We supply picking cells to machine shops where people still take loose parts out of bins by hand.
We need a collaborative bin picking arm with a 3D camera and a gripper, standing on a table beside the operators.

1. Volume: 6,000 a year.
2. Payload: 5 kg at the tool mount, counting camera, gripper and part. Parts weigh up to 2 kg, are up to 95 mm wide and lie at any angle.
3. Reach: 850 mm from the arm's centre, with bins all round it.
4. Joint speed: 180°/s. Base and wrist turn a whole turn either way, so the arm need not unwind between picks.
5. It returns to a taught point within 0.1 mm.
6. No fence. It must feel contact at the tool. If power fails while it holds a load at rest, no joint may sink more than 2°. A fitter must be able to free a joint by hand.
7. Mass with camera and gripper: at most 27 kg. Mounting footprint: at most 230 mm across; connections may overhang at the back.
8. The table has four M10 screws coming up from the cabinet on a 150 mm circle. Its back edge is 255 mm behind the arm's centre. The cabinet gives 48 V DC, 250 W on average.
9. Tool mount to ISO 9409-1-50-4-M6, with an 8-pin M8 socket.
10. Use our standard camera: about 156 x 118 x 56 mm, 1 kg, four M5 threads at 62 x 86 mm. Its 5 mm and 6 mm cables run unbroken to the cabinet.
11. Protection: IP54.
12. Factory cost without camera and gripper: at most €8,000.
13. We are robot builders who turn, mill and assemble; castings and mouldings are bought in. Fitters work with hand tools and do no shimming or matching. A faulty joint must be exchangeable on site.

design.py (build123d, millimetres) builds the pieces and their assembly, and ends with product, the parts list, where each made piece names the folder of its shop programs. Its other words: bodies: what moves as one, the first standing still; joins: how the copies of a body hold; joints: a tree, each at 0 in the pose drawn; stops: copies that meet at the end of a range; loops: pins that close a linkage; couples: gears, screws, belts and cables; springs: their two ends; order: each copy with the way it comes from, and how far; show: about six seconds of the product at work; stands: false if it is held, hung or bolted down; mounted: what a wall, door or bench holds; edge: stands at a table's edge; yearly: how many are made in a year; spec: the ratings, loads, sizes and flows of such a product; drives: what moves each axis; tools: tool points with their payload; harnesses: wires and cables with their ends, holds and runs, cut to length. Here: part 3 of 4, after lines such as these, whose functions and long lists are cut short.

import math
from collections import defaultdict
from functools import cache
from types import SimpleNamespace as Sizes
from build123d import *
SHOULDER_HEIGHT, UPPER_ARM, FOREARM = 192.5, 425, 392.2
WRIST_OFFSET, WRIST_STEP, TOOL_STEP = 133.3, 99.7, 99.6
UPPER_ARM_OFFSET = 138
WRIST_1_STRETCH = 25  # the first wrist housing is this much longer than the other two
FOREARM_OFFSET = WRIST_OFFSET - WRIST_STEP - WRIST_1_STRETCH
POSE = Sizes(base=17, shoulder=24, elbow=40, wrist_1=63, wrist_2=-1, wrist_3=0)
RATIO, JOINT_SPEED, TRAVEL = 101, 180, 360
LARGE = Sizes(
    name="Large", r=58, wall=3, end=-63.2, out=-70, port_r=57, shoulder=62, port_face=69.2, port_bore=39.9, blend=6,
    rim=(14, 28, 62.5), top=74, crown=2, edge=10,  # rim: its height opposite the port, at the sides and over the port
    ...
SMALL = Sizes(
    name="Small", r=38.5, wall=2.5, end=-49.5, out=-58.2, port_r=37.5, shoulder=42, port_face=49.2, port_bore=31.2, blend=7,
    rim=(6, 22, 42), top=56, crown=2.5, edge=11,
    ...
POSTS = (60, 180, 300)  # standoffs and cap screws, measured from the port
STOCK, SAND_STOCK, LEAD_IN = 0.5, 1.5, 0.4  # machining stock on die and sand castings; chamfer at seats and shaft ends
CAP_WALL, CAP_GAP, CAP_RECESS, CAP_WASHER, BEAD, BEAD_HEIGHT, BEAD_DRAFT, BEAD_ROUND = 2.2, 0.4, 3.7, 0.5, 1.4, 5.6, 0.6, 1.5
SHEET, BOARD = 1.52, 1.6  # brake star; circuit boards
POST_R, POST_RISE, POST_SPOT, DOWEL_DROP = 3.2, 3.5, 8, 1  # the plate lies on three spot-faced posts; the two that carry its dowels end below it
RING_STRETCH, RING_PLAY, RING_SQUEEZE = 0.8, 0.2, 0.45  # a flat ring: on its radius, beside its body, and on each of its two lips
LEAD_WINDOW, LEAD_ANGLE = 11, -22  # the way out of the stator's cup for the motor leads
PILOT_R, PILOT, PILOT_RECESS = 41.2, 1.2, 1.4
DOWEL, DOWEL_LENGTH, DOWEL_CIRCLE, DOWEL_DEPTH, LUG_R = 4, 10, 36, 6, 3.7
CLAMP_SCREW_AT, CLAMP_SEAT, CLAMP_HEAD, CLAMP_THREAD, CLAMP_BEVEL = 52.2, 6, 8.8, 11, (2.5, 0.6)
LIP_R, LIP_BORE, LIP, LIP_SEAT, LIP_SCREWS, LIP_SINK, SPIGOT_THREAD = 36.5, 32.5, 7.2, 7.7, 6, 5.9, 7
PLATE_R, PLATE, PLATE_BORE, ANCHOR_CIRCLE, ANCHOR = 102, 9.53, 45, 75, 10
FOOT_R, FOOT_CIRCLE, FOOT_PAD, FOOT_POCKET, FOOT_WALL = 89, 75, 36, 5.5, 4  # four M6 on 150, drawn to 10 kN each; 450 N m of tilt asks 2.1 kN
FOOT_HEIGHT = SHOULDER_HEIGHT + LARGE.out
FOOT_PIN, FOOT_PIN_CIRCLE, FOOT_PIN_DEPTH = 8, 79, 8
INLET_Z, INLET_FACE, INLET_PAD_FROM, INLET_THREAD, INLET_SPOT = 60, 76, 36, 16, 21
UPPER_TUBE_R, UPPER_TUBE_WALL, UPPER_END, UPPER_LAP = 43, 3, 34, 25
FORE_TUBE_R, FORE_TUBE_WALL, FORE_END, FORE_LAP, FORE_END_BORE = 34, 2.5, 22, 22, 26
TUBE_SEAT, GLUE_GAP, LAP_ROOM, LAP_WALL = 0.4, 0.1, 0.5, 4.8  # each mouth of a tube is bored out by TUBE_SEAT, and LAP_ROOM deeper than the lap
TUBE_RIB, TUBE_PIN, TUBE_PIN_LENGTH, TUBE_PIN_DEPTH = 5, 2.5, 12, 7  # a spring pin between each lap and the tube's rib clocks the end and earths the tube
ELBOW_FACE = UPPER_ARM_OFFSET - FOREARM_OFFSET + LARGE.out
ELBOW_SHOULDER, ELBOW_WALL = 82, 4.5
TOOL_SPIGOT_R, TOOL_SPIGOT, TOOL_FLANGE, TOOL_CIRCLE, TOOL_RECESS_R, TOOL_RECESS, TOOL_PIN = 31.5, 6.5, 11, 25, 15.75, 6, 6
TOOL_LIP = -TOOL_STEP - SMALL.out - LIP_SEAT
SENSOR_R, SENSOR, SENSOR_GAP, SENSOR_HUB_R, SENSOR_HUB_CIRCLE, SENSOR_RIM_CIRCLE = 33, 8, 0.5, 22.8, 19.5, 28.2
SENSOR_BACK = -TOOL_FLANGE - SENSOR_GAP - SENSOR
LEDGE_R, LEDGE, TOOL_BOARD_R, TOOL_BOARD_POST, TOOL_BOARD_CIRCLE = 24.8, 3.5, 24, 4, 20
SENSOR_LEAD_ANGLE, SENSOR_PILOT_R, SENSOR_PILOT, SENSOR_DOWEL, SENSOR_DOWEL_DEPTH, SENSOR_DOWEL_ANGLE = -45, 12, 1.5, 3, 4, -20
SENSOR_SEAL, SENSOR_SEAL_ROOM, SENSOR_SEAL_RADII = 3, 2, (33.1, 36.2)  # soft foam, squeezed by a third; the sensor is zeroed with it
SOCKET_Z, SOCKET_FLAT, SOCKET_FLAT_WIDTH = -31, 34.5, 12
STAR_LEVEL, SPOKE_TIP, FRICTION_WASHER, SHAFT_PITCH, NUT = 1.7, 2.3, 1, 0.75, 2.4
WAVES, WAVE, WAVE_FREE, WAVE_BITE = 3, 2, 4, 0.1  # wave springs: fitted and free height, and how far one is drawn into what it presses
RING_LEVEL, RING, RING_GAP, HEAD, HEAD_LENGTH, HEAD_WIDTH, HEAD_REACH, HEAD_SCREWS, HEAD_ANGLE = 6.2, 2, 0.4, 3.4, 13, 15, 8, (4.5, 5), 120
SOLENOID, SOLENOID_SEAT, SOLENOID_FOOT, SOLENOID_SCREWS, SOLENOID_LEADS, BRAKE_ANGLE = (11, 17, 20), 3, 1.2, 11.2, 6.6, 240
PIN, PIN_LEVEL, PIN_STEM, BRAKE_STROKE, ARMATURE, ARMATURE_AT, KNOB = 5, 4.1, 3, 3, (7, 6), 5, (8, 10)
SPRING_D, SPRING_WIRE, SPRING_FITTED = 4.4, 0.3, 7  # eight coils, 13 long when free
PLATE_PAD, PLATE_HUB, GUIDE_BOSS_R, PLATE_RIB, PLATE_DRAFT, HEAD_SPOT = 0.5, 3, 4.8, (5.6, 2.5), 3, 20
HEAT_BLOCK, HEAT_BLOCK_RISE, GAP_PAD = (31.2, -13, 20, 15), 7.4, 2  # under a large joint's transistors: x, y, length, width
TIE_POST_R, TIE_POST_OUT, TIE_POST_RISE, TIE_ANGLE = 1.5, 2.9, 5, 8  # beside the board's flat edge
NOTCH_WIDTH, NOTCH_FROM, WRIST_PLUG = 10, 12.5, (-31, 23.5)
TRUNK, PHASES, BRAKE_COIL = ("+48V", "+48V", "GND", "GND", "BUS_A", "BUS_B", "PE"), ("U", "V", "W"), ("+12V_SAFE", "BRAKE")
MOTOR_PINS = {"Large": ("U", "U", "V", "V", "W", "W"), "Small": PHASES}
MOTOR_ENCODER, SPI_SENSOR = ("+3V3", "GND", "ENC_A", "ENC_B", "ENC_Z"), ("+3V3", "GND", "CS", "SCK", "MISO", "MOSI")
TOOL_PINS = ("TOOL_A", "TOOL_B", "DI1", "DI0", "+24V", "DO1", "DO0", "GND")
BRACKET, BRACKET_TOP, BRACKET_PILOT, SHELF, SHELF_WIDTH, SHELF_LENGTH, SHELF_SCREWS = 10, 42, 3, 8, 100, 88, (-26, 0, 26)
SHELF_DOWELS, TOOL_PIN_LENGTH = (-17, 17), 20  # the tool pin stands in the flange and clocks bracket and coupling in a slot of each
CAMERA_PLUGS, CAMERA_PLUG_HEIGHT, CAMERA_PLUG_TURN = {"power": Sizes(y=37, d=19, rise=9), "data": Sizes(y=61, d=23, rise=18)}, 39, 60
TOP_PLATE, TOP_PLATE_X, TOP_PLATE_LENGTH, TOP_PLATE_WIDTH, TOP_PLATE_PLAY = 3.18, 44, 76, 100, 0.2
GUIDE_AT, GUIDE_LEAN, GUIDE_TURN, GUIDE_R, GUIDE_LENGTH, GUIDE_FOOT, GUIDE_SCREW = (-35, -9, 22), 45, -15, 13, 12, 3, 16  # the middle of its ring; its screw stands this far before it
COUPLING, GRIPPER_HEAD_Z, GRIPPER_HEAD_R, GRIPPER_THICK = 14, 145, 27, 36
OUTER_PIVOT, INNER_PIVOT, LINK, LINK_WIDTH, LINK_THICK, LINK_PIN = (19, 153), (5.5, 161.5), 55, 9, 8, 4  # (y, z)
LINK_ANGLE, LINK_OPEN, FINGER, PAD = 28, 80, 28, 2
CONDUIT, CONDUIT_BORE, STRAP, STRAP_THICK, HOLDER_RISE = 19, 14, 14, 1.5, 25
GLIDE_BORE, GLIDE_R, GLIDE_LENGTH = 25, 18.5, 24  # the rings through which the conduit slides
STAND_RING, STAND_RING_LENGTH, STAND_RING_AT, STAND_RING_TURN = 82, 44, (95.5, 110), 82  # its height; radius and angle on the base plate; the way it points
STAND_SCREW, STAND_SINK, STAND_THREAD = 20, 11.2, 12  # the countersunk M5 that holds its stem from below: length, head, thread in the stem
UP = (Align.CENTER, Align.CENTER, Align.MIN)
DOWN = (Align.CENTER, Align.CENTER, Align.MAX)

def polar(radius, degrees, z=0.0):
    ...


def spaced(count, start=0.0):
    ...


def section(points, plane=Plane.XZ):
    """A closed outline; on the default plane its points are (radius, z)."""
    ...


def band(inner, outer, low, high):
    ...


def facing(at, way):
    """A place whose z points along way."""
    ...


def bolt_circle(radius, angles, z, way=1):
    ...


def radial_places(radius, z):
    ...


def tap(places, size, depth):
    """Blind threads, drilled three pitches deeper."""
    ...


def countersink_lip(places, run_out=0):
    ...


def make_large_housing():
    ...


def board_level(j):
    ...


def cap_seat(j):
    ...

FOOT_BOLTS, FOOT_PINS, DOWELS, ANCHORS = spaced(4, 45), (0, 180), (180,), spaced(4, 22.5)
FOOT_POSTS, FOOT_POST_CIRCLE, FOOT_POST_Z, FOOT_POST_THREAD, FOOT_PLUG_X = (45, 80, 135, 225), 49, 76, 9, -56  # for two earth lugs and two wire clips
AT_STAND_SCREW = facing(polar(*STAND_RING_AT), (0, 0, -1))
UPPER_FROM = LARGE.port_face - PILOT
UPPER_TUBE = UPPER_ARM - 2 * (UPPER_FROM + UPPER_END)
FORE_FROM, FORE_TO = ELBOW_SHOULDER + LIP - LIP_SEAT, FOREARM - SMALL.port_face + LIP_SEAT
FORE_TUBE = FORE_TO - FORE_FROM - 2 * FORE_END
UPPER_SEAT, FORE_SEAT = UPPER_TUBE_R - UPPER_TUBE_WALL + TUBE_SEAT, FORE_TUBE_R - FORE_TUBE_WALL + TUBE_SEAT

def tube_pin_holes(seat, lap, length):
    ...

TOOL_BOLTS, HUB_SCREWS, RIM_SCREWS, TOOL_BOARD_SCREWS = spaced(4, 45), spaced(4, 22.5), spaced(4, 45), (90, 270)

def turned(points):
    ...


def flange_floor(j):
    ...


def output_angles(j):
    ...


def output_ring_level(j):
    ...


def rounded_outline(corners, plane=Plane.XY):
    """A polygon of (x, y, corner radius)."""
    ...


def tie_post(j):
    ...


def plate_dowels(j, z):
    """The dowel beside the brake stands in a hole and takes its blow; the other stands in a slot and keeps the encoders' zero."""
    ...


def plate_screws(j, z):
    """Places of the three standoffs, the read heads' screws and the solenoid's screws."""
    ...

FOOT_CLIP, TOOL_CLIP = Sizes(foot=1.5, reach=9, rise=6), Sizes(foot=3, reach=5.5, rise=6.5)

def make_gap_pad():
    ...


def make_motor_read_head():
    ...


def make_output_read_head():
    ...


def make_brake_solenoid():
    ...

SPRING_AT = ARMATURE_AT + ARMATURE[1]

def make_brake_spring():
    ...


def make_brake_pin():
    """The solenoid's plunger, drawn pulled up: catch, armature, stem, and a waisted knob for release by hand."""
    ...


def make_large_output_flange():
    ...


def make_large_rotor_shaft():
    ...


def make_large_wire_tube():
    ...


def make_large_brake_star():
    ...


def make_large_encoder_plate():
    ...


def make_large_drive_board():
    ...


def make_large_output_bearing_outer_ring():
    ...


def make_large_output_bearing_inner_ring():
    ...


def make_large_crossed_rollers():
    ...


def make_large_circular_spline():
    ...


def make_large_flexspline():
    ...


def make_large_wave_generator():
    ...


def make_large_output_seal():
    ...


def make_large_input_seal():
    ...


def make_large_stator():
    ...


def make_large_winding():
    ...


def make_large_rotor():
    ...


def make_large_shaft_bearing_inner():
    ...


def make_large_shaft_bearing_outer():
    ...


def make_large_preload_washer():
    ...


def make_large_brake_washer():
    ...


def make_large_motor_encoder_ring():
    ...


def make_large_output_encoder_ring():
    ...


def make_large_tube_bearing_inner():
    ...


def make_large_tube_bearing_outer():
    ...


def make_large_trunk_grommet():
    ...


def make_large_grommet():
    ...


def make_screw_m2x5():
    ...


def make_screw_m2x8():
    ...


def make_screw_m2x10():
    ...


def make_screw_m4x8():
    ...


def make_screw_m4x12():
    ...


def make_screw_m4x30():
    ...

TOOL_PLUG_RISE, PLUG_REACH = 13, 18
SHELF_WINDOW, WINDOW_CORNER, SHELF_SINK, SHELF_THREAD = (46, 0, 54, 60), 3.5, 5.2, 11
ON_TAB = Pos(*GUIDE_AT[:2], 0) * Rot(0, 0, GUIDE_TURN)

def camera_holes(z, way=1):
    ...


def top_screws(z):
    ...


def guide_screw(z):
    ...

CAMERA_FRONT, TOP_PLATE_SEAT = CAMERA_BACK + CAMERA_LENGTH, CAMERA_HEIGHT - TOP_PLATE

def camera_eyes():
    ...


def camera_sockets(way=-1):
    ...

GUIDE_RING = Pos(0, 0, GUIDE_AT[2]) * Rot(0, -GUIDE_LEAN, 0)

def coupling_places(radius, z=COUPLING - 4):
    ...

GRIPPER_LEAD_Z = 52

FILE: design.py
@cache
def make_gripper_body():
    seat = BRACKET + COUPLING
    with BuildPart() as body:
        revolve(section([(0, seat), (LIP_BORE, seat), (LIP_BORE, seat - 9), (LIP_R, seat - 9), (LIP_R, seat + 3), (LIP_R - 2, seat + 5), (0, seat + 5)]), Axis.Z)
        countersink_lip(coupling_places(LIP_R, seat - 4))
        side = [(29, seat + 4, 0), (29, 92, 30), (19, 114, 12), (19, GRIPPER_HEAD_Z - 8, 0)]
        with BuildPart() as case:
            extrude(rounded_outline([*side, *[(-y, z, r) for y, z, r in side[::-1]]], Plane.YZ), GRIPPER_THICK / 2 - 1, both=True)
            with Locations(Pos(0, 0, GRIPPER_HEAD_Z) * Rot(0, 90, 0)):
                Cylinder(GRIPPER_HEAD_R, GRIPPER_THICK)
            chamfer([e for k in (0, -1) for e in case.faces().sort_by(Axis.X)[k].edges()], 0.8)
        with Locations((0, 0, GRIPPER_HEAD_Z)):
            Box(LINK_THICK + 0.2, 3 * GRIPPER_HEAD_R, 2 * GRIPPER_HEAD_R, align=UP, mode=Mode.SUBTRACT)
        with Locations(*[Pos(0, hand * y, z) * Rot(0, 90, 0) for y, z in (OUTER_PIVOT, INNER_PIVOT) for hand in (1, -1)]):
            Cylinder(LINK_PIN / 2, LINK_THICK + 2)
    return body.part


def finger_link(width):
    with BuildPart() as link:
        with BuildSketch(Plane.YZ):
            with Locations((0, LINK / 2)):
                SlotCenterToCenter(LINK, width, rotation=90)
            with Locations((0, 0), (0, LINK)):
                Circle(LINK_PIN / 2 + 0.04, mode=Mode.SUBTRACT)
        extrude(amount=LINK_THICK / 2, both=True)
    return link.part


@cache
def make_outer_link():
    return finger_link(LINK_WIDTH)


@cache
def make_inner_link():
    return finger_link(2 * INNER_PIVOT[0] - 0.5)  # the two roots are geared together; their teeth are left out


@cache
def make_finger():
    """Its origin is the pin of the inner link."""
    y, z, face = OUTER_PIVOT[0] - INNER_PIVOT[0], OUTER_PIVOT[1] - INNER_PIVOT[1], PAD - INNER_PIVOT[0]
    with BuildPart() as finger:
        extrude(rounded_outline([(face, -3, 2), (y + 1, z - 6, 3), (y + 6, z + 1, 3), (6, 12, 6), (4, FINGER, 2), (face, FINGER, 0)], Plane.YZ), 7, both=True)
        with Locations((0, 0, 6)):
            Box(LINK_THICK + 0.2, 60, 30, align=DOWN, mode=Mode.SUBTRACT)
        with Locations(*[Pos(0, *at) * Rot(0, 90, 0) for at in ((0, 0), (y, z))]):
            Cylinder(LINK_PIN / 2, LINK_THICK + 2)
    return finger.part


@cache
def make_finger_pad():
    with BuildPart() as pad:
        with Locations((0, PAD / 2 - INNER_PIVOT[0], FINGER)):
            Box(14, PAD, 20, align=DOWN)
    return pad.part


# ================================================================ conduit holders
def strap(radius):
    return turned(band(radius + 0.18, radius + STRAP_THICK, -STRAP / 2, STRAP / 2))  # pulled tight and lapped on itself, here a closed ring just clear of the tube


@cache
def make_upper_arm_strap():
    return strap(UPPER_TUBE_R)


@cache
def make_forearm_strap():
    return strap(FORE_TUBE_R)


def glide_eye(length=GLIDE_LENGTH):
    """Both mouths are rounded, so that the conduit's ribs slide through."""
    inner = GLIDE_BORE / 2
    with BuildPart() as ring:
        with BuildSketch(Plane.XZ):
            with Locations(((inner + GLIDE_R) / 2, 0)):
                RectangleRounded(GLIDE_R - inner, length, 2.5)
        revolve(axis=Axis.Z)
    return ring.part


@cache
def make_glide_ring():
    """A saddle that a strap holds on the link at x = 0, and a hinged ring for the conduit."""
    with BuildPart() as holder:  # hinge and catch are left out
        Box(HOLDER_RISE - GLIDE_BORE / 2 - 1, 16, STRAP + 4, align=(Align.MIN, Align.CENTER, Align.CENTER))
        Box(2 * STRAP_THICK, 16, STRAP, mode=Mode.SUBTRACT)
        add(Pos(HOLDER_RISE, 0, 0) * glide_eye())
    return holder.part


STAND_EYE = Pos(0, 0, STAND_RING) * Rot(0, 90, 0) * Pos(0, 0, STAND_RING_LENGTH / 4)


@cache
def make_stand_ring():
    top = STAND_RING - GLIDE_BORE / 2 - 3
    with BuildPart() as holder:  # a like ring on a tapped steel stem, on the base plate behind the foot
        Cylinder(5, top, align=UP)
        add(STAND_EYE * glide_eye(STAND_RING_LENGTH))
        tap([Rot(180, 0, 0)], 5, STAND_THREAD)
    return holder.part


# ================================================================ where the joints stand
def next_joint(at, stretch, angle):
    """The frame of a wrist joint whose side port sits on the output of the joint before it."""
    return at * Pos(0, 0, -WRIST_STEP - stretch) * Rot(0, 0, angle) * Plane((0, 0, 0), (0, 0, 1), (0, 1, 0)).location


MOUNT = Pos(0, 0, PLATE)
AT_BASE = MOUNT * Pos(0, 0, SHOULDER_HEIGHT) * Rot(0, 0, POSE.base)
AT_SHOULDER = AT_BASE * Plane((UPPER_ARM_OFFSET, 0, 0), (0, 0, 1), (1, 0, 0)).location * Rot(0, 0, POSE.shoulder)
AT_ELBOW = AT_SHOULDER * Pos(UPPER_ARM, 0, 0) * Rot(0, 0, 180)
AT_FOREARM = AT_SHOULDER * Pos(UPPER_ARM, 0, FOREARM_OFFSET - UPPER_ARM_OFFSET) * Rot(0, 0, POSE.elbow)
AT_WRIST_1 = AT_FOREARM * Pos(FOREARM, 0, 0) * Rot(0, 180, 0)
AT_WRIST_2 = next_joint(AT_WRIST_1, WRIST_1_STRETCH, -POSE.wrist_1)
AT_WRIST_3 = next_joint(AT_WRIST_2, 0, POSE.wrist_2)
AT_TOOL = AT_WRIST_3 * Pos(0, 0, -TOOL_STEP) * Rot(0, 180, 0) * Rot(0, 0, POSE.wrist_3)
AT_SHELF = AT_TOOL * Plane((BRACKET_TOP, 0, 0), (0, 0, 1), (1, 0, 0)).location
AT_CAMERA = AT_SHELF * Pos(0, 0, SHELF)
PORT, FLIP = Rot(0, 90, 0), Rot(0, 180, 0)
X, Y, Z, BELOW = (1, 0, 0), (0, 1, 0), (0, 0, 1), (0, 0, -1)

# ================================================================ copies, joins, joints and the order of assembly
LINKS = ["stand", "turret", "upper arm", "forearm", "first wrist link", "second wrist link", "tool"]
PLACES, BODIES = defaultdict(list), defaultdict(list, {link: [] for link in LINKS})
JOINS, JOINTS, COUPLES, DRIVES, STOPS, SPRINGS, LOOPS, ORDER = [], [], [], [], [], [], [], []


def point(at, *xyz):
    return [round(v, 4) for v in (at * Pos(*xyz)).position]


def way(at, xyz):
    return [round(v, 7) for v in (at * Pos(*xyz)).position - at.position]


def put(piece, at, body):
    """Places one more copy of a piece and gives its name."""
    PLACES[piece].append(at)
    BODIES[body].append(f"{piece}-{len(PLACES[piece])}")
    return BODIES[body][-1]


def step(copies, at, side, travel=60):
    return {"put": [copies] if isinstance(copies, str) else copies, "from": way(at, side), "travel": travel}


def screw_in(piece, at, places, body, travel=60):
    """Parallel screws, washers or pins, in one step."""
    return step([put(piece, at * p, body) for p in places], at * places[0], Z, travel)


def hinge(name, on, moves, at, axis=Z, **more):
    JOINTS.append({"name": name, "type": "hinge", "on": on, "moves": moves, "at": point(at, 0, 0, 0), "axis": way(at, axis), **more})


def joint_module(name, j, frame, case, output, angle, stretch=0, travel=TRAVEL):
    """One joint, built aside and tested. case and output are the links of its housing and its flange; the flange stands turned by angle."""
    size, kind, motor, catch = j.name, "Long" if stretch else j.name, f"{name} rotor", f"{name} brake pin"
    at = frame * Pos(0, 0, -stretch)
    out = at * Rot(0, 0, angle)
    level = lambda z: at * Pos(0, 0, z)
    shell = put(f"{kind} housing", frame, case)
    rear = [put(f"{size} shaft bearing outer", level(j.roof), case), put(f"{size} shaft bearing inner", level(j.roof), motor)]
    front = [put(f"{size} shaft bearing outer", level(j.front_bearing), output), put(f"{size} shaft bearing inner", level(j.front_bearing), motor)]
    stack = [put(f"{size} stator", at, case), put(f"{size} winding", level(j.stack_top), case), put(f"{size} winding", level(j.stack_top - j.stack) * FLIP, case)]
    shaft, magnets, seal = put(f"{size} rotor shaft", at, motor), put(f"{size} rotor", at, motor), put(f"{size} shaft seal", level(j.front_bearing + LEAD_IN), motor)
    hat, cam, spline = put(f"{size} flexspline", at, case), put(f"{size} wave generator", at, motor), put(f"{size} circular spline", out, output)
    # The crossed rollers go round at half the joint's speed; here they stay with the housing
    gear = [hat, cam, spline, put(f"{size} output bearing inner ring", out, output),
            *[put(f"{size} {piece}", at, case) for piece in ("output bearing outer ring", "crossed rollers", "output seal", "input seal")]]
    flange, tube = put(f"{size} output flange", out, output), put(f"{size} wire tube", out, output)
    star, washer = put(f"{size} brake star", level(j.hub_top + STAR_LEVEL), f"{name} brake star"), put(f"{size} brake washer", level(j.hub_top + RING_LEVEL - WAVE), motor)
    linings = [put(f"{size} friction washer", level(j.hub_top + STAR_LEVEL + z), motor) for z in (-FRICTION_WASHER, SHEET)]
    motor_ring, shaft_nut = (put(f"{size} {piece}", level(j.hub_top + RING_LEVEL + z), motor) for piece, z in (("motor encoder ring", 0), ("shaft nut", RING)))
    output_ring, tube_nut = (put(f"{size} {piece}", level(output_ring_level(j) + z), output) for piece, z in (("output encoder ring", 0), ("tube nut", RING)))
    plate, steady_at = put(f"{size} encoder plate", level(j.plate), case), level(j.plate + j.web + PLATE_HUB - j.tube_bearing[2])
    steady = [put(f"{size} tube bearing outer", steady_at, case), put(f"{size} tube bearing inner", steady_at, output)]
    reader = level(j.plate) * Rot(0, 0, HEAD_ANGLE) * Pos(j.ring_r, 0, 0)
    heads = [put("Motor read head", reader * Pos(0, 0, -HEAD), case), put("Output read head", reader * Pos(0, 0, j.web), case)]
    brake = level(j.plate + SOLENOID_SEAT) * Rot(0, 0, BRAKE_ANGLE) * Pos(j.pin_circle, 0, 0)
    solenoid, pin, spring = put("Brake solenoid", brake, case), put("Brake pin", brake, catch), put("Brake spring", brake * Pos(0, 0, SPRING_AT), case)
    board = put(f"{size} drive board", level(board_level(j)), case)
    guard, grip = put(f"{size} grommet", level(flange_floor(j)) * FLIP, output), put(f"{size} trunk grommet", level(board_level(j)), case)
    pads = [put("Gap pad", level(j.plate + j.web + HEAT_BLOCK_RISE), case)] if j is LARGE else []
    locators = [put("Plate dowel", at * p, case) for p in plate_dowels(j, j.plate - DOWEL_DROP - DOWEL_DEPTH)]
    track = put("Wear ring" if j is LARGE else "Slide ring", level(j.end), case)
    posts = lambda z: [Rot(0, 0, a) * Pos(j.post_circle, 0, z) for a in POSTS]

    # The rear bearing locates the shaft; the front one slides in the flange, against the preload washer
    JOINS.extend([[rear[0], shell, "glue"], [rear[1], shaft, "press"], [front[1], shaft, "press"], [stack[0], shell, "glue"],
                  [magnets, shaft, "glue"], [cam, shaft, "press"], [tube, flange, "glue"], [steady[0], plate, "glue"],
                  [guard, tube, "press"], [grip, board, "snap"], *[[pad, plate, "glue"] for pad in pads],
                  [seal, shaft, "press"], [track, shell, "press"], *[[locator, shell, "press"] for locator in locators]])
    ORDER.extend([
        {"group": f"{name} shaft", "steps": [{"put": [shaft]}, step(magnets, at, BELOW), step(seal, at, BELOW)]},
        {"group": f"{name} flange", "steps": [
            {"put": [flange]}, step(put(f"{size} preload washer", level(j.front_bearing - WAVE), output), at, Z), step(tube, at, Z), step(guard, at, BELOW)]},
        {"group": f"{name} plate", "steps": [
            {"put": [plate]}, step(steady, at, Z), step([solenoid, pin, spring], at, Z), *[step(pad, at, Z) for pad in pads],
            screw_in("Screw M2x5", at, plate_screws(j, j.plate + SOLENOID_SEAT + SOLENOID_FOOT)[2], case), step(heads[0], at, BELOW), step(heads[1], at, Z),
            screw_in("Screw M2x10", at, plate_screws(j, j.plate + j.web + HEAD)[1], case)]},
        {"group": f"{name} joint", "steps": [
            {"put": [shell]}, step(locators, at, Z), step(rear, at, BELOW, 90), step(stack, at, BELOW, 90), step(f"@{name} shaft", at, BELOW, 100), step(gear, at, BELOW),
            screw_in(f"Screw M{j.screw}x{j.gear_screw}", at, bolt_circle(j.gear_circle, spaced(j.gear_screws), j.outer_ring, -1), case),
            step(front, at, BELOW), step(f"@{name} flange", at, BELOW, 120),
            screw_in(f"Screw M{j.screw}x{j.out_screw}", out, bolt_circle(j.out_circle, output_angles(j), j.out_seat, -1), output), step(track, at, BELOW),
            *[step(piece, at, Z, 80) for piece in (linings[0], star, linings[1], washer, motor_ring, shaft_nut, f"@{name} plate")],
            screw_in("Board standoff", at, posts(j.plate + j.web), case, 80), *[step(piece, at, Z) for piece in (output_ring, tube_nut, board, grip)],
            screw_in(f"{kind} cap standoff", at, posts(board_level(j) + BOARD), case)]}])

    sense = 1 if LINKS.index(output) > LINKS.index(case) else -1  # base and shoulder stand on their outputs
    posed = getattr(POSE, name.replace(" ", "_"))
    turn = -1 if name in ("wrist 1", "wrist 3") else 1
    hinge(name, *(case, output)[::sense], frame, (0, 0, turn), range=[-travel - posed, travel - posed])
    hinge(f"{name} motor", case, motor, at, (0, 0, turn))
    hinge(f"{name} brake slip", motor, f"{name} brake star", level(j.hub_top + STAR_LEVEL), holds_by=[linings[1], star])  # it slips when the pin stops it at speed
    JOINTS.append({"name": f"{name} brake", "type": "slide", "on": case, "moves": catch, "at": point(brake, 0, 0, 0), "axis": way(at, BELOW), "range": [0, BRAKE_STROKE]})
    STOPS.extend({"joint": f"{name} brake", "at": end, "between": [pin, solenoid]} for end in (0, BRAKE_STROKE))
    SPRINGS.append({"copy": spring, "from": [case, point(brake, 0, 0, SPRING_AT + SPRING_FITTED)], "to": [catch, point(brake, 0, 0, SPRING_AT)]})
    COUPLES.append({"follows": f"{name} motor", "drive": name, "ratio": sense * RATIO, "between": [cam, spline if sense > 0 else hat], "unit": True})
    # rated is the average torque that the gear allows; through it, the motors give 116 and 16 N m without end
    DRIVES.extend([{"joint": name, "by": [stack[0], magnets], "rated": j.rated, "peak": j.peak, "speed": JOINT_SPEED, "brake": True},
                   {"joint": f"{name} brake", "by": [solenoid, pin], "rated": 2, "peak": 4, "speed": 150}])
    return Sizes(name=name, j=j, frame=frame, at=at, out=out, stretch=stretch, case=case, shell=shell, flange=flange, winding=stack[1], heads=heads,
                 solenoid=solenoid, brake=brake, reader=reader, board=board, plate=plate, grip=grip, group=f"@{name} joint")


def dowels(at, host, body):
    """The dowel in the rim that has the pilot; z of at points out of it."""
    pins = [put("Clamp dowel", at * p, body) for p in bolt_circle(DOWEL_CIRCLE, DOWELS, PILOT - DOWEL_DEPTH)]
    JOINS.extend([pin, host, "press"] for pin in pins)
    return step(pins, at, Z, 20)


def clamp(at, body):
    """Two halves, two screws and the flat ring over them."""
    # A flat ring is a closed band that is stretched over the joint
    sides = [at, at * Rot(0, 0, 180)]
    return [*[step(put("Clamp half", side, body), side, Y, 70) for side in sides],
            *[screw_in("Screw M5x16", side, [facing((CLAMP_SCREW_AT, CLAMP_SEAT, 0), Y)], body) for side in sides],
            {"put": [put("Large flat ring", at, body)], "in_place": "opened"}]


def lip_screws(at, body):
    """Six radial screws and the flat ring over them; at is the end of the lip, with z pointing out of it."""
    return [*[screw_in("Lip screw", at, [p], body, 20) for p in radial_places(LIP_R - 0.2, -LIP / 2)],
            {"put": [put("Small flat ring", at * Pos(0, 0, (RING_PLAY - LIP) / 2), body)], "in_place": "opened"}]


def bonded_tube(name, piece, root, start, length, end, seat, lap, body):
    """A tube with a turned end bonded into each mouth, and pinned to its rib."""
    at = start * Pos(0, 0, end)
    tube = put(piece, at, body)
    pins = [put("Tube pin", at * hole * Pos(0, 0, (LAP_ROOM - TUBE_PIN_LENGTH) / 2), body) for hole in tube_pin_holes(seat, lap, length)]
    ends = [put(root, start, body), put(f"{piece} end", start * Pos(0, 0, length + 2 * end) * Rot(180, 0, 0), body)]
    for e, pin in zip(ends, pins):
        JOINS.extend([[e, tube, "glue"], [pin, tube, "press"], [pin, e, "press"]])
    ORDER.append({"group": name, "steps": [{"put": [tube]}, *[step(copy, start, side) for pair in (pins, ends) for copy, side in zip(pair, (BELOW, Z))]]})


ELBOW_TRAVEL = 165  # the joint has no stop and is rated for 360 each way, but beyond this the first wrist meets the shoulder; the controller ends it at 145, where a hand has over 110 mm
MODULES = BASE, SHOULDER, ELBOW, WRIST_1, WRIST_2, WRIST_3 = [
    joint_module("base", LARGE, AT_BASE, LINKS[1], LINKS[0], -POSE.base),
    joint_module("shoulder", LARGE, AT_SHOULDER, LINKS[2], LINKS[1], 180 - POSE.shoulder),
    joint_module("elbow", LARGE, AT_ELBOW, LINKS[2], LINKS[3], 180 + POSE.elbow, travel=ELBOW_TRAVEL),
    joint_module("wrist 1", SMALL, AT_WRIST_1, LINKS[3], LINKS[4], -POSE.wrist_1 + 90, WRIST_1_STRETCH),
    joint_module("wrist 2", SMALL, AT_WRIST_2, LINKS[4], LINKS[5], POSE.wrist_2 + 90),
    joint_module("wrist 3", SMALL, AT_WRIST_3, LINKS[5], LINKS[6], -POSE.wrist_3)]
bonded_tube("upper tube", "Upper tube", "Upper tube end", AT_SHOULDER * Pos(UPPER_FROM, 0, 0) * PORT, UPPER_TUBE, UPPER_END, UPPER_SEAT, UPPER_LAP, LINKS[2])
bonded_tube("forearm tube", "Forearm tube", "Forearm root", AT_FOREARM * Pos(FORE_FROM, 0, 0) * PORT, FORE_TUBE, FORE_END, FORE_SEAT, FORE_LAP, LINKS[3])

# Tool mount
AT_TOOL_BOARD = AT_TOOL * Pos(0, 0, SENSOR_BACK - TOOL_BOARD_POST) * Rot(180, 0, 0)
AT_TOOL_CLIP = AT_TOOL_BOARD * Pos(0, TOOL_BOARD_CIRCLE, BOARD) * Rot(0, 0, 180)
AT_SOCKET = AT_TOOL * Plane((-SOCKET_FLAT, 0, SOCKET_Z), Z, (-1, 0, 0)).location
ORDER.append({"group": "tool mount", "steps": [
    {"put": [put("Tool flange", AT_TOOL, "tool")]},
    screw_in("Sensor dowel", AT_TOOL, bolt_circle(SENSOR_HUB_CIRCLE, [SENSOR_DOWEL_ANGLE], SENSOR_DOWEL_DEPTH - TOOL_FLANGE, -1), "tool"), step(put("Force sensor", AT_TOOL, "tool"), AT_TOOL, BELOW),
    screw_in("Screw M3x12", AT_TOOL, bolt_circle(SENSOR_HUB_CIRCLE, HUB_SCREWS, SENSOR_BACK + 2.5, -1), "tool"),
    step(put("Sensor seal", AT_TOOL * Pos(0, 0, -TOOL_FLANGE - SENSOR_SEAL), "tool"), AT_TOOL, BELOW), step(put("Tool body", AT_TOOL, "tool"), AT_TOOL, BELOW),
    screw_in("Screw M3x10", AT_TOOL, bolt_circle(SENSOR_RIM_CIRCLE, RIM_SCREWS, SENSOR_BACK - LEDGE, -1), "tool"),
    screw_in("Sensor dowel", AT_TOOL, bolt_circle(SENSOR_RIM_CIRCLE, [SENSOR_DOWEL_ANGLE], SENSOR_BACK + SENSOR_DOWEL_DEPTH, -1), "tool"),
    step(put("Tool board", AT_TOOL_BOARD, "tool"), AT_TOOL, BELOW), step(put("Tool clip", AT_TOOL_CLIP, "tool"), AT_TOOL, BELOW),
    screw_in("Screw M2x8", AT_TOOL_CLIP, [Pos(0, 0, TOOL_CLIP.foot)], "tool"), screw_in("Screw M2x5", AT_TOOL_BOARD, bolt_circle(TOOL_BOARD_CIRCLE, TOOL_BOARD_SCREWS[1:], BOARD), "tool"),
    step(put("Tool socket", AT_SOCKET, "tool"), AT_SOCKET, Z)]})

# The arm, from the stand upward
FLOOR, AT_INLET = Location(), MOUNT * facing((0, INLET_FACE, INLET_Z), Y)
FOOT_TOP, ELBOW_TOP = MOUNT * Pos(0, 0, FOOT_HEIGHT), AT_FOREARM * Pos(0, 0, ELBOW_FACE)
AT_STAND_RING = Pos(polar(*STAND_RING_AT, PLATE)) * Rot(0, 0, STAND_RING_TURN)
FOOT_POST_ENDS = [polar(FOOT_POST_CIRCLE, a, FOOT_POST_Z) for a in FOOT_POSTS]
AT_EARTHS, EARTH_LUG = [MOUNT * Plane(at, (-1, 0, 0), BELOW).location for at in FOOT_POST_ENDS[:2]], 0.8
AT_FOOT_CLIPS = [MOUNT * Plane(at, polar(1, a - 90), BELOW).location for at, a in zip(FOOT_POST_ENDS[2:], FOOT_POSTS[2:])]
PORTS = {m.name: m.frame * Pos(UPPER_FROM if m.j is LARGE else SMALL.port_face, 0, 0) * PORT for m in MODULES}
ORDER.extend([
    {"group": "elbow with dowels", "steps": [{"put": [ELBOW.group]}, dowels(PORTS["elbow"], ELBOW.shell, LINKS[2])]},
    {"group": "elbow piece", "steps": [{"put": [put("Elbow piece", AT_FOREARM, LINKS[3])]}, dowels(ELBOW_TOP, "Elbow piece-1", LINKS[3])]},
    {"group": "foot", "steps": [{"put": [put("Foot", MOUNT, "stand")]}, step([put("Foot clip", at, "stand") for at in AT_FOOT_CLIPS], FLOOR, BELOW),
                                screw_in("Screw M4x8", FLOOR, [at * Pos(0, 0, FOOT_CLIP.foot) for at in AT_FOOT_CLIPS], "stand"),
                                step(put("Arm socket", AT_INLET, "stand"), AT_INLET, Z), screw_in("Screw M4x8", FLOOR, [at * Pos(0, 0, EARTH_LUG) for at in AT_EARTHS], "stand")]},
    {"put": [put("Base plate", FLOOR, "stand")]}, screw_in("Foot pin", MOUNT, bolt_circle(FOOT_PIN_CIRCLE, FOOT_PINS, -FOOT_PIN_DEPTH), "stand"), step("@foot", FLOOR, Z),
    screw_in("Screw M6x45", MOUNT, bolt_circle(FOOT_CIRCLE, FOOT_BOLTS, FOOT_PAD), "stand", 130),
    step(put("Stand ring", AT_STAND_RING, "stand"), FLOOR, Z, 20), screw_in("Stand screw", FLOOR, [AT_STAND_SCREW], "stand", 30),
    dowels(FOOT_TOP, "Foot-1", "stand"), step(BASE.group, FLOOR, Z), *clamp(FOOT_TOP * Rot(0, 0, POSE.base), "stand"),
    dowels(PORTS["base"], BASE.shell, LINKS[1]), step(SHOULDER.group, AT_SHOULDER, Z), *clamp(PORTS["base"] * Rot(0, 0, POSE.shoulder / 2), LINKS[1]),
    dowels(PORTS["shoulder"], SHOULDER.shell, LINKS[2]), step("@upper tube", AT_SHOULDER, X), *clamp(PORTS["shoulder"], LINKS[2]),
    step("@elbow with dowels", AT_SHOULDER, X), *clamp(PORTS["elbow"], LINKS[2]),
    step("@elbow piece", AT_ELBOW, BELOW), *clamp(ELBOW_TOP * Rot(0, 0, -POSE.elbow), LINKS[3]),
    step("@forearm tube", AT_FOREARM, X), *lip_screws(AT_FOREARM * Pos(ELBOW_SHOULDER + LIP, 0, 0) * PORT, LINKS[3]),
    step(WRIST_1.group, AT_FOREARM, X), *lip_screws(PORTS["wrist 1"], LINKS[3])])
for mouth, group, link in ((PORTS["wrist 2"], WRIST_2.group, LINKS[4]), (PORTS["wrist 3"], WRIST_3.group, LINKS[5]), (AT_TOOL * Pos(0, 0, TOOL_LIP) * FLIP, "@tool mount", LINKS[6])):
    ORDER.extend([step(group, mouth, BELOW), *lip_screws(mouth, link)])
for m in MODULES:
    ORDER.extend([step(put(f"{m.j.name} gasket", m.frame, m.case), m.frame, Z), step(put(f"{m.j.name} cap", m.frame, m.case), m.frame, Z),
                  *[screw_in(piece, m.frame, bolt_circle(m.j.post_circle, POSTS, cap_seat(m.j) + CAP_WALL + z), m.case, 30) for piece, z in (("Cap washer", 0), ("Cap screw", CAP_WASHER))]])

# Gripper: each finger rides on two parallel links
GRIPPER = [put("Gripper body", AT_TOOL, "tool")]
for hand, side in (("left", AT_TOOL), ("right", AT_TOOL * Rot(0, 0, 180))):
    swing, reach = Rot(-LINK_ANGLE, 0, 0), Pos(0, *polar(LINK, 90 - LINK_ANGLE)[:2])
    outer, inner = side * Pos(0, *OUTER_PIVOT), side * Pos(0, *INNER_PIVOT)
    GRIPPER += [put("Outer link", outer * swing, f"{hand} outer link"), put("Inner link", inner * swing, f"{hand} inner link"),
                put("Finger", inner * reach, f"{hand} finger"), put("Finger pad", inner * reach, f"{hand} finger")]
    hinge("grip" if hand == "left" else "right grip", "tool", f"{hand} inner link", inner, (-1, 0, 0), range=[-LINK_ANGLE, LINK_OPEN - LINK_ANGLE])
    hinge(f"{hand} guide", "tool", f"{hand} outer link", outer, (-1, 0, 0))
    hinge(f"{hand} knuckle", f"{hand} inner link", f"{hand} finger", inner * reach, X)
    LOOPS.append({"between": [f"{hand} finger", f"{hand} outer link"], "at": point(outer * reach, 0, 0, 0), "axis": way(side, X)})
COUPLES.append({"follows": "right grip", "drive": "grip", "ratio": 1, "between": ["Inner link-2", "Inner link-1"], "unit": True})
DRIVES.append({"joint": "grip", "by": ["Gripper body-1", "Inner link-1"], "rated": 11, "peak": 11, "speed": 32, "brake": True})  # 100 N on each finger

# Camera, gripper and conduit holders
AT_COUPLING, AT_TOP_PLATE = AT_TOOL * Pos(0, 0, BRACKET), AT_CAMERA * Pos(0, 0, TOP_PLATE_SEAT)
AT_GUIDE = AT_CAMERA * ON_TAB
AT_PLUGS = {lead: AT_CAMERA * Plane(at.position, (0, -1, 0), (-1, 0, 0)).location * Rot(0, 0, -CAMERA_PLUG_TURN) for lead, at in zip(CAMERA_PLUGS, camera_sockets())}
AT_STRAPS = [AT_SHOULDER * Plane((220, 0, 0), (0, -1, 0), X).location, AT_FOREARM * Plane((230, 0, 0), BELOW, X).location]
AT_SADDLES = [at * Pos(r, 0, 0) for at, r in zip(AT_STRAPS, (UPPER_TUBE_R, FORE_TUBE_R))]
ORDER.extend([
    {"group": "bracket", "steps": [{"put": [put("Camera bracket", AT_TOOL, "tool")]},
                                   screw_in("Clamp dowel", AT_SHELF, [Pos(BRACKET / 2, y, -DOWEL_DEPTH) for y in SHELF_DOWELS], "tool", 20)]},
    step(put("Tool pin", AT_TOOL * Pos(-TOOL_CIRCLE, 0, -TOOL_RECESS), "tool"), AT_TOOL, Z), step("@bracket", AT_TOOL, Z),
    step(put("Gripper coupling", AT_COUPLING, "tool"), AT_TOOL, Z), screw_in("Screw M6x25", AT_COUPLING, bolt_circle(TOOL_CIRCLE, TOOL_BOLTS, COUPLING - 7), "tool"),
    step(GRIPPER, AT_TOOL, Z), *[screw_in("Lip screw", AT_COUPLING, [p], "tool", 20) for p in coupling_places(LIP_R - 0.2)],
    step(put("Camera shelf", AT_SHELF, "tool"), AT_SHELF, Z), screw_in("Screw M5x12", AT_SHELF, [Pos(BRACKET / 2, y, SHELF - SHELF_SINK) for y in SHELF_SCREWS], "tool"),
    step(put("Cable guide", AT_GUIDE, "tool"), AT_GUIDE, Z), screw_in("Guide screw", AT_CAMERA, guide_screw(GUIDE_FOOT), "tool"),
    step([put("Camera", AT_CAMERA, "tool"), *[put("Camera glass", AT_CAMERA * at, "tool") for at in camera_eyes()]], AT_SHELF, Z),
    screw_in("Screw M5x16", AT_SHELF, camera_holes(0, -1), "tool", 30),
    step(put("Camera top plate", AT_TOP_PLATE, "tool"), AT_SHELF, Z), screw_in("Plate screw", AT_TOP_PLATE, top_screws(TOP_PLATE), "tool"),
    *[step(put(f"Camera {lead} plug", at, "tool"), at, Z, 15) for lead, at in AT_PLUGS.items()],
    step(put("Tool plug", AT_SOCKET, "tool"), AT_SOCKET, Z, 15), step(put("Arm plug", AT_INLET, "stand"), AT_INLET, Z)])
for link, tube, round_it, saddle in zip(("upper arm", "forearm"), ("Upper tube-1", "Forearm tube-1"), AT_STRAPS, AT_SADDLES):
    holder, belt = put("Glide ring", saddle, link), put(f"{link.capitalize()} strap", round_it, link)
    ORDER.extend([step(holder, saddle, X, 30), {"put": [belt], "in_place": "wound"}])
    JOINS.extend([[belt, tube, "tie"], [belt, holder, "tie"]])  # the strap closes by hook and loop, not by a knot
JOINS.extend([*[[f"Foot pin-{k}", "Base plate-1", "press"] for k in (1, 2)], *[[pin, "Camera bracket-1", "press"] for pin in ("Clamp dowel-6", "Clamp dowel-7")],
              ["Sensor dowel-1", "Tool flange-1", "press"], ["Sensor dowel-2", "Tool body-1", "press"], ["Forearm root-1", "Elbow piece-1", "glue"]])

# ================================================================ wiring
# The controller stands in its own cabinet. On its stop button the motors slow the arm; then the safety relays cut the 48 V, and the springs drop all six brake pins.
# +48 V, 4.2 A (12 A for seconds): slow 8 A fuse, soft start and braking resistor in the cabinet, arm cable, foot socket, then board to board (J1, J2) through the wire tubes,
#   on two contacts and two wires a pole. The wrists and the tool, 3.2 A, hang behind the slow 4 A fuse F1 of the elbow's board (J8); the tool board has a 1 A fuse.
#   Each board has a suppressor, D9, and each drive board hybrid polymer capacitors, which carry the bridge's ripple current.
# Earth: arm cable, foot socket, a lug in the foot; from a second lug, the green and yellow wire of each trunk. On each board it goes to the plated screw holes, and so through the
#   standoffs into the housing, or through the force sensor into tool body and flange. The tube ends and the elbow piece have it from bare, clamped faces, the tubes from their spring pins.
#   0 V is bonded to earth in the cabinet, so a 48 V wire that touches a link blows its fuse; C51 of each board returns the motors' switching currents.
# RS-485: the twisted white and blue wires, ended by R5 of the tool board.
# +12 V, 0.6 A: U2 of each drive board. Gate drivers U5 to U7 and the brake get it through Q8, which the second controller U8 opens on any fault or loss of the bus.
# +3.3 V, 0.2 A: U3, for both controllers, bus and encoders.
# +24 V, 1 A: U3 of the tool board, through the tool socket to the gripper.  The camera has its own 24 V, 3 A and its data cable in the conduit.
# Motor: bridge Q1 to Q6, J3, motor leads: 9.8 A large and 2.4 A small, 13 and 3.4 A for the seconds of peak torque. Thermistor R6 reads the bridge; the winding's heat is worked out from its current.
# Brake: Q8 and Q7, J6, brake leads.  Encoders: J4 and J5.  Force sensor: J3 of the tool board.
HARNESSES = []
TRUNK_COLOURS, PHASE_COLOURS = dict(zip(TRUNK, ("red", "red", "black", "black", "white", "blue", "green-yellow"))), dict(zip(PHASES, ("yellow", "green", "blue")))
SIGNAL_COLOURS = ("red", "black", "white", "green", "yellow", "blue")
TOOL_COLOURS = ("white", "brown", "green", "yellow", "grey", "pink", "blue", "red")  # IEC 61076-2-104

# Free lengths in mm
LEAD_LENGTHS = {"Large": dict(motor=105, brake=30, motor_encoder=50, output_encoder=45), "Small": dict(motor=90, brake=26, motor_encoder=50, output_encoder=45)}
TAIL_LENGTHS = {"Large": dict(J1=50, J2=55, J8=60), "Small": dict(J1=37, J2=41)}  # from a trunk's plug to its hold
TRUNK_LENGTHS = {"base": 248, "shoulder": 186, "elbow": 400, "wrist 1": 551, "wrist 2": 135, "wrist 3": 143, "tool": 134}  # between the holds
INLET_LEADS, EARTH_LEAD, TRUNK_EARTH, FOOT_TAIL, TOOL_TAIL = 49, 42, 36, 36, 22
SOCKET_LEADS, SENSOR_LEADS, GRIPPER_CABLE, ARM_CABLE = 16, 31, 90, 175
CAMERA_TAILS, CONDUIT_LENGTH = dict(power=63, data=98), 3200


def points(at, *rows):
    return [point(at, *xyz) for xyz in rows]


def end_on(copy, by, at, xyz, out, row=None, **more):
    return {"on": copy, "by": by, "at": point(at, *xyz), "out": way(at, out), **({"row": way(at, row)} if row else {}), **more}


def header(board, ref, **more):
    return {"board": board, "ref": ref, **more}


def wires(nets, sizes, colours, amps):
    return [[net, f"a.{k}", f"b.{k}", f"{size} {colour}", load] for k, (net, size, colour, load) in enumerate(zip(nets, sizes, colours, amps), 1)]


def signal_wires(nets):
    return wires(nets, ["AWG30 PTFE"] * 6, SIGNAL_COLOURS, [0.1, 0.1] + [0.01] * 4)


def harness(name, after, a, b, length, via, holds=None, cover=None, **conductors):
    run = ["a", length, *via, "b"]
    HARNESSES.append({"name": name, **({"after": after} if after else {}), "ends": {"a": a, "b": b}, **({"holds": holds} if holds else {}),
                      "runs": [{"via": run, "cover": cover} if cover else run], **conductors})


for m in MODULES:
    j, top, lengths = m.j, board_level(m.j) + BOARD, LEAD_LENGTHS[m.j.name]
    window, edge, (x, y) = m.at * Rot(0, 0, LEAD_ANGLE), (j.board_flat + 4) / math.cos(math.radians(LEAD_ANGLE)), j.motor_plug
    pins, (size, amps, pitch) = MOTOR_PINS[j.name], ("AWG20 silicone", 4.9, 2) if j is LARGE else ("AWG22 silicone", 2.4, 1.8)
    harness(f"{m.name} motor leads", m.board, end_on(m.winding, "lead", window, (j.stator_r - j.stator_rim, 0, j.stack_top + 2.5), X, Y, pitch=pitch),
            header(m.board, "J3", fitted_in_place=True), lengths["motor"],
            points(window, (edge - 1, 0, j.stack_top + 12), (edge, 0, j.plate), (edge, 0, top + 14)) + points(m.at, ((x + j.board_flat) / 2 + 2, y + 3, top + 26)),
            wires=wires(pins, [size] * 6, [PHASE_COLOURS[phase] for phase in pins], [amps] * 6))
    harness(f"{m.name} brake leads", m.board, end_on(m.solenoid, "lead", m.brake, (0, SOLENOID_LEADS, SOLENOID[2]), Z, X, pitch=1.5), header(m.board, "J6"), lengths["brake"],
            points(m.brake, (2, 12, SOLENOID[2] + 9)), wires=wires(BRAKE_COIL, ["AWG26 silicone"] * 2, SIGNAL_COLOURS, [0.25] * 2))
    for head, kind, ref, nets, side, z in zip(m.heads, ("motor", "output"), ("J4", "J5"), (MOTOR_ENCODER, SPI_SENSOR), (1, -1), (-HEAD / 2, j.web + HEAD / 2)):
        rise = top - j.plate
        harness(f"{m.name} {kind} encoder leads", m.board, end_on(head, "lead", m.reader, (HEAD_REACH, 3 * side, z), X, Y, pitch=0.8), header(m.board, ref), lengths[f"{kind}_encoder"],
                points(m.reader, (NOTCH_FROM + 3, 2.6 * side, rise - 4), (NOTCH_FROM + 3, 3 * side, rise + 7), (NOTCH_FROM - 1, 4.5 * side, rise + 13)), wires=signal_wires(nets))


def hold(how, copy, at, xyz, along, **more):
    return {how: copy, "at": point(at, *xyz), "along": way(at, along), **more}


def clip_hold(copy, at, clip):
    return hold("by", copy, at, (0, clip.reach, clip.rise), X)


# Each side of a trunk: its plug, the tail from there to a hold on the same link, and the way on from that hold.
# J1 and J2 have no keys of their own; their plugs may be swapped without harm
def tube_side(m, ref="J1", **when):
    """Over to the grommet in the board, and down the joint's axis."""
    j, (x, y) = m.j, m.j.tube_plug if ref == "J1" else WRIST_PLUG
    tip = board_level(j) + j.grip_rise
    return Sizes(end=header(m.board, ref, fitted_in_place=True, keyed="J1 and J2 are wired alike", **when), length=TAIL_LENGTHS[j.name][ref],
                 tail=points(m.at, (x / 2, y / 2, tip + 10)), hold=hold("by", m.grip, m.at, (0, 0, tip), Z, **when),
                 onward=points(m.at, (0, 0, 0), (0, 0, j.out)))


def port_side(m, bundle=None):
    """Over the board's flat edge to a tie on the encoder plate's post, and down to the axis of the port."""
    j, (x, y), post = m.j, m.j.port_plug, m.at * Rot(0, 0, TIE_ANGLE)
    top, r = board_level(j) + BOARD, tie_post(j) + TIE_POST_R + (bundle or j.bundle) / 2 + 0.1
    return Sizes(end=header(m.board, "J2", keyed="J1 and J2 are wired alike"), length=TAIL_LENGTHS[j.name]["J2"],
                 tail=points(m.at, ((x + r) / 2, y / 2 + 3, top + (27 if j is LARGE else 20))) + points(post, (r, 0, top + 10)),
                 hold=hold("tie", m.plate, post, (r, 0, top + TIE_POST_RISE / 2), Z), onward=points(post, (r, 0, top - 4)) + points(m.frame, (j.port_face, 0, -8 if m.stretch else 1)))


def trunk_wires(gauge, amps):
    loads = {"+48V": amps / 2, "GND": amps / 2, "BUS_A": 0.05, "BUS_B": 0.05, "PE": 0}
    return wires(TRUNK, [f"{gauge} flex PTFE"] * len(TRUNK), [TRUNK_COLOURS[net] for net in TRUNK], [loads[net] for net in TRUNK])


def trunk(to, after, a, b, conductors, between=()):
    harness(f"trunk to {to}", after, a.end, b.end, a.length, [*a.tail, "near", TRUNK_LENGTHS[to], *a.onward, *between, *b.onward[::-1], "far", b.length, *b.tail[::-1]],
            {"near": a.hold, "far": b.hold}, "twisted", wires=conductors)


# Fine-stranded wires that slide on each other: a whole turn twists the 128 mm on a large joint's axis by 2800 degrees a metre, where AWG22 bears 2990,
# and the 98 mm of a wrist by 3700, where AWG26 bears 3950
ARM_GAUGE, WRIST_GAUGE = "AWG22", "AWG26"
# A plug pair lies against the foot's wall between two clips, so that the base joint comes off with its wires, as the others do
FOOT_HOLDS = [clip_hold(f"Foot clip-{k}", at, FOOT_CLIP) for k, at in enumerate(AT_FOOT_CLIPS, 1)]
AT_FOOT_PLUG = MOUNT * Pos(FOOT_PLUG_X, 0, FOOT_POST_Z - FOOT_CLIP.rise)
HARNESSES.append({
    "name": "trunk to foot", "after": "Arm socket-1",
    "ends": {"a": end_on("Arm socket-1", "lead", AT_INLET, (0, 0, -14), BELOW, X, pitch=1.6), "earth": end_on("Foot-1", "ring M4", AT_EARTHS[1], (0, 0, 0), X, Z),
             "b": end_on("Foot-1", "Micro-Fit 2x4", AT_FOOT_PLUG, (0, 0, 0), Y, X, mates="trunk to base.a", fitted_in_place=True)},
    "holds": {"clip": FOOT_HOLDS[0]},
    "runs": [{"via": ["a", INLET_LEADS, "clip", FOOT_TAIL, "b"], "cover": "twisted"}, ["earth", TRUNK_EARTH, "clip"]],
    "wires": [[net, "earth.1" if net == "PE" else start, *wire] for net, start, *wire in trunk_wires(ARM_GAUGE, 7)]})
harness("earth lead", "Arm socket-1", end_on("Arm socket-1", "lead", MOUNT, (4, INLET_FACE - 14, INLET_Z), (0, -1, 0)), end_on("Foot-1", "ring M4", AT_EARTHS[0], (0, 0, 0), X, Z), EARTH_LEAD, [],
        wires=[["PE", "a.1", "b.1", "AWG18 silicone green-yellow"]])
FOOT_SIDE = Sizes(end=end_on("Foot-1", "Micro-Fit 2x4", AT_FOOT_PLUG, (0, 0, 0), (0, -1, 0), X, mates="trunk to foot.b"), length=FOOT_TAIL, tail=[], hold=FOOT_HOLDS[1],
                  onward=points(MOUNT, (-10, -38, 72), (3, -26, 78), (0, -8, 90), (0, 0, 110)))
TOOL_SIDE = Sizes(end=header("Tool board-1", "J1"), length=TOOL_TAIL, tail=[], hold=clip_hold("Tool clip-1", AT_TOOL_CLIP, TOOL_CLIP), onward=points(AT_TOOL_BOARD, (-10, 10, 9), (-6, 1, 10)))
trunk("base", BASE.group, FOOT_SIDE, tube_side(BASE), trunk_wires(ARM_GAUGE, 7))
trunk("shoulder", SHOULDER.group, port_side(BASE), tube_side(SHOULDER), trunk_wires(ARM_GAUGE, 6))
trunk("elbow", "@elbow with dowels", port_side(SHOULDER), port_side(ELBOW), trunk_wires(ARM_GAUGE, 5))
trunk("wrist 1", WRIST_1.group, tube_side(ELBOW, "J8"), port_side(WRIST_1, LARGE.bundle), [[net.replace("+48V", "+48V_FUSED>+48V"), *wire] for net, *wire in trunk_wires(ARM_GAUGE, 3.2)],
      points(AT_FOREARM, (4, 0, 30), (25, 0, 5), (70, 0, 0), (200, 0, 0)))  # round the bend of the elbow piece and along the forearm
trunk("wrist 2", WRIST_2.group, tube_side(WRIST_1), port_side(WRIST_2), trunk_wires(WRIST_GAUGE, 2.4))
trunk("wrist 3", WRIST_3.group, tube_side(WRIST_2), port_side(WRIST_3), trunk_wires(WRIST_GAUGE, 1.5))
trunk("tool", "Tool socket-1", tube_side(WRIST_3, after="@tool mount"), TOOL_SIDE, trunk_wires(WRIST_GAUGE, 0.6))

harness("tool socket leads", "Tool socket-1", end_on("Tool socket-1", "lead", AT_SOCKET, (0, 0, -5), BELOW, Y, pitch=0.9), header("Tool board-1", "J2", fitted_in_place=True), SOCKET_LEADS, [],
        wires=wires(TOOL_PINS, ["AWG28 PTFE"] * 8, TOOL_COLOURS, [0.6 if net in ("+24V", "GND") else 0.05 for net in TOOL_PINS]))
AT_SENSOR_LEADS = AT_TOOL_BOARD * Rot(0, 0, SENSOR_LEAD_ANGLE)
harness("force sensor leads", "Tool board-1", end_on("Force sensor-1", "lead", AT_SENSOR_LEADS, (SENSOR_HUB_R - 1, 0, -TOOL_BOARD_POST), Z, Y, pitch=0.8), header("Tool board-1", "J3"), SENSOR_LEADS,
        points(AT_SENSOR_LEADS, (SENSOR_HUB_R, 0, 8), (18, 0, 14)), wires=signal_wires(SPI_SENSOR))
harness("gripper cable", None, end_on("Tool socket-1", "M8 8", AT_SOCKET, (PLUG_REACH, 0, TOOL_PLUG_RISE), Z, drawn="Tool plug-1", exit=way(AT_SOCKET, X)),
        end_on("Gripper body-1", "mould", AT_TOOL, (1 - GRIPPER_THICK / 2, 0, GRIPPER_LEAD_Z), (-1, 0, 0)), GRIPPER_CABLE, points(AT_TOOL, (-49, 0, 25), (-41, 0, GRIPPER_LEAD_Z - 6)),
        cables=[{"kind": "8x0.14 cable", "d": 4.5, "from": "a", "to": "b", "amps": 0.6}])
harness("arm cable", None, end_on("Arm socket-1", "M17 7", AT_INLET, (0, 0, 56), Z, drawn="Arm plug-1"), {"by": "open", "at": [36, 282, 10], "out": [-0.5, -0.86, 0.1]}, ARM_CABLE,
        [[6, 205, 45]], cables=[{"kind": "7x0.75 screened cable", "d": 9, "from": "a", "to": "b", "amps": 7}])  # two cores each for 48 V and ground, a twisted pair, and earth; the screen ends on the plug's shell

# The camera's two cables run outside the arm, in one corrugated conduit. It is clamped only at its ends: in the guide on the camera, and at the cabinet under the table.
# Between them it slides through three rings, on the forearm, the upper arm and the base plate, so it lies close to the arm and a joint that winds it up draws what it needs
# from the bight that hangs behind the table's edge. The bight's weight draws it back.
# Taut, it needs 400 over the wrists at rest, 690 for a full turn of one wrist and 1410 for all three; 580 at the elbow; 780 for base and shoulder; 260 to the cabinet: 3030 in all.
FORE_RING, UPPER_RING = (at * Pos(HOLDER_RISE, 0, 0) * FLIP for at in AT_SADDLES[::-1])


def through(ring):
    return points(ring, *[(0, 0, k * GLIDE_LENGTH / 2) for k in range(-2, 3)])


OVER_WRISTS = [[297, -564, 905], [290, -507, 911], [258, -491, 891], [212, -463, 850], [171, -471, 809], [128, -470, 796], [91, -444, 773]]
OVER_ELBOW = [[59, -317, 682], [62, -254, 687], [82, -194, 685], [118, -144, 675], [148, -94, 651], [162, -56, 603], [165, -31, 546], [155, -11, 486]]
ROUND_BASE = [[114, 68, 345], [73, 81, 305], [20, 77, 270], [-32, 76, 225], [-54, 85, 170]]
BIGHT = [[-15, 210, 60], [-5, 300, 15], [30, 400, -110], [90, 470, -320], [110, 450, -550], [50, 340, -640], [-20, 240, -490], [-55, 220, -230]]  # below the table's edge
CONDUIT_WAY = [point(AT_GUIDE * GUIDE_RING, 0, 0, 25), *OVER_WRISTS, *through(FORE_RING), *OVER_ELBOW, *through(UPPER_RING), *ROUND_BASE, *through(AT_STAND_RING * STAND_EYE), *BIGHT]
CONDUIT_END = {"by": "open", "at": [-50, 230, -50], "out": [0, 0.1, -1]}
HARNESSES.append({
    "name": "camera cables",
    "ends": {**{lead: end_on("Camera-1", f"M12 {pins}", AT_PLUGS[lead], (PLUG_REACH, 0, CAMERA_PLUGS[lead].rise), Z, drawn=f"Camera {lead} plug-1", exit=way(AT_PLUGS[lead], X), fitted_in_place=True)
                for lead, pins in (("power", 5), ("data", 8))}, "cabinet": CONDUIT_END},
    "holds": {"guide": hold("by", "Cable guide-1", AT_GUIDE * GUIDE_RING, (0, 0, 0), Z)},
    "runs": [*[[lead, length, "guide"] for lead, length in CAMERA_TAILS.items()], {"via": ["guide", CONDUIT_LENGTH, *CONDUIT_WAY, "cabinet"], "cover": f"grey conduit {CONDUIT_BORE}"}],
    "cables": [{"kind": "4x0.5 robot cable", "d": 5, "from": "power", "to": "cabinet", "amps": 3}, {"kind": "Cat6 robot cable", "d": 6, "from": "data", "to": "cabinet", "amps": 0.1}]})


if __name__ == "__main__":
    assembly = Compound(children=[
        *[at * make_large_housing() for at in PLACES["Large housing"]],  # Large housing
        *[at * make_large_shaft_bearing_outer() for at in PLACES["Large shaft bearing outer"]],  # Large shaft bearing outer
        *[at * make_large_shaft_bearing_inner() for at in PLACES["Large shaft bearing inner"]],  # Large shaft bearing inner
        *[at * make_large_stator() for at in PLACES["Large stator"]],  # Large stator
        *[at * make_large_winding() for at in PLACES["Large winding"]],  # Large winding
        *[at * make_large_rotor_shaft() for at in PLACES["Large rotor shaft"]],  # Large rotor shaft
        *[at * make_large_rotor() for at in PLACES["Large rotor"]],  # Large rotor
        *[at * make_large_flexspline() for at in PLACES["Large flexspline"]],  # Large flexspline
        *[at * make_large_wave_generator() for at in PLACES["Large wave generator"]],  # Large wave generator
        *[at * make_large_circular_spline() for at in PLACES["Large circular spline"]],  # Large circular spline
        *[at * make_large_output_bearing_inner_ring() for at in PLACES["Large output bearing inner ring"]],  # Large output bearing inner ring
        *[at * make_large_output_bearing_outer_ring() for at in PLACES["Large output bearing outer ring"]],  # Large output bearing outer ring
        *[at * make_large_crossed_rollers() for at in PLACES["Large crossed rollers"]],  # Large crossed rollers
        *[at * make_large_output_seal() for at in PLACES["Large output seal"]],  # Large output seal
        *[at * make_large_input_seal() for at in PLACES["Large input seal"]],  # Large input seal
        *[at * make_large_output_flange() for at in PLACES["Large output flange"]],  # Large output flange
        *[at * make_large_wire_tube() for at in PLACES["Large wire tube"]],  # Large wire tube
        *[at * make_large_brake_star() for at in PLACES["Large brake star"]],  # Large brake star
        *[at * make_large_brake_washer() for at in PLACES["Large brake washer"]],  # Large brake washer
        *[at * make_large_motor_encoder_ring() for at in PLACES["Large motor encoder ring"]],  # Large motor encoder ring
        *[at * make_large_output_encoder_ring() for at in PLACES["Large output encoder ring"]],  # Large output encoder ring
        *[at * make_large_encoder_plate() for at in PLACES["Large encoder plate"]],  # Large encoder plate
        *[at * make_large_tube_bearing_outer() for at in PLACES["Large tube bearing outer"]],  # Large tube bearing outer
        *[at * make_large_tube_bearing_inner() for at in PLACES["Large tube bearing inner"]],  # Large tube bearing inner
        *[at * make_large_trunk_grommet() for at in PLACES["Large trunk grommet"]],  # Large trunk grommet
        *[at * make_motor_read_head() for at in PLACES["Motor read head"]],  # Motor read head
        *[at * make_output_read_head() for at in PLACES["Output read head"]],  # Output read head
        *[at * make_brake_solenoid() for at in PLACES["Brake solenoid"]],  # Brake solenoid
        *[at * make_brake_pin() for at in PLACES["Brake pin"]],  # Brake pin
        *[at * make_brake_spring() for at in PLACES["Brake spring"]],  # Brake spring
        *[at * make_large_drive_board() for at in PLACES["Large drive board"]],  # Large drive board
        *[at * make_large_grommet() for at in PLACES["Large grommet"]],  # Large grommet
        *[at * make_large_preload_washer() for at in PLACES["Large preload washer"]],  # Large preload washer
        *[at * make_screw_m2x5() for at in PLACES["Screw M2x5"]],  # Screw M2x5
        *[at * make_screw_m2x8() for at in PLACES["Screw M2x8"]],  # Screw M2x8
        *[at * make_screw_m2x10() for at in PLACES["Screw M2x10"]],  # Screw M2x10
        *[at * make_screw_m4x8() for at in PLACES["Screw M4x8"]],  # Screw M4x8
        *[at * make_gap_pad() for at in PLACES["Gap pad"]],  # Gap pad
        *[at * make_screw_m4x30() for at in PLACES["Screw M4x30"]],  # Screw M4x30
        *[at * make_screw_m4x12() for at in PLACES["Screw M4x12"]],  # Screw M4x12
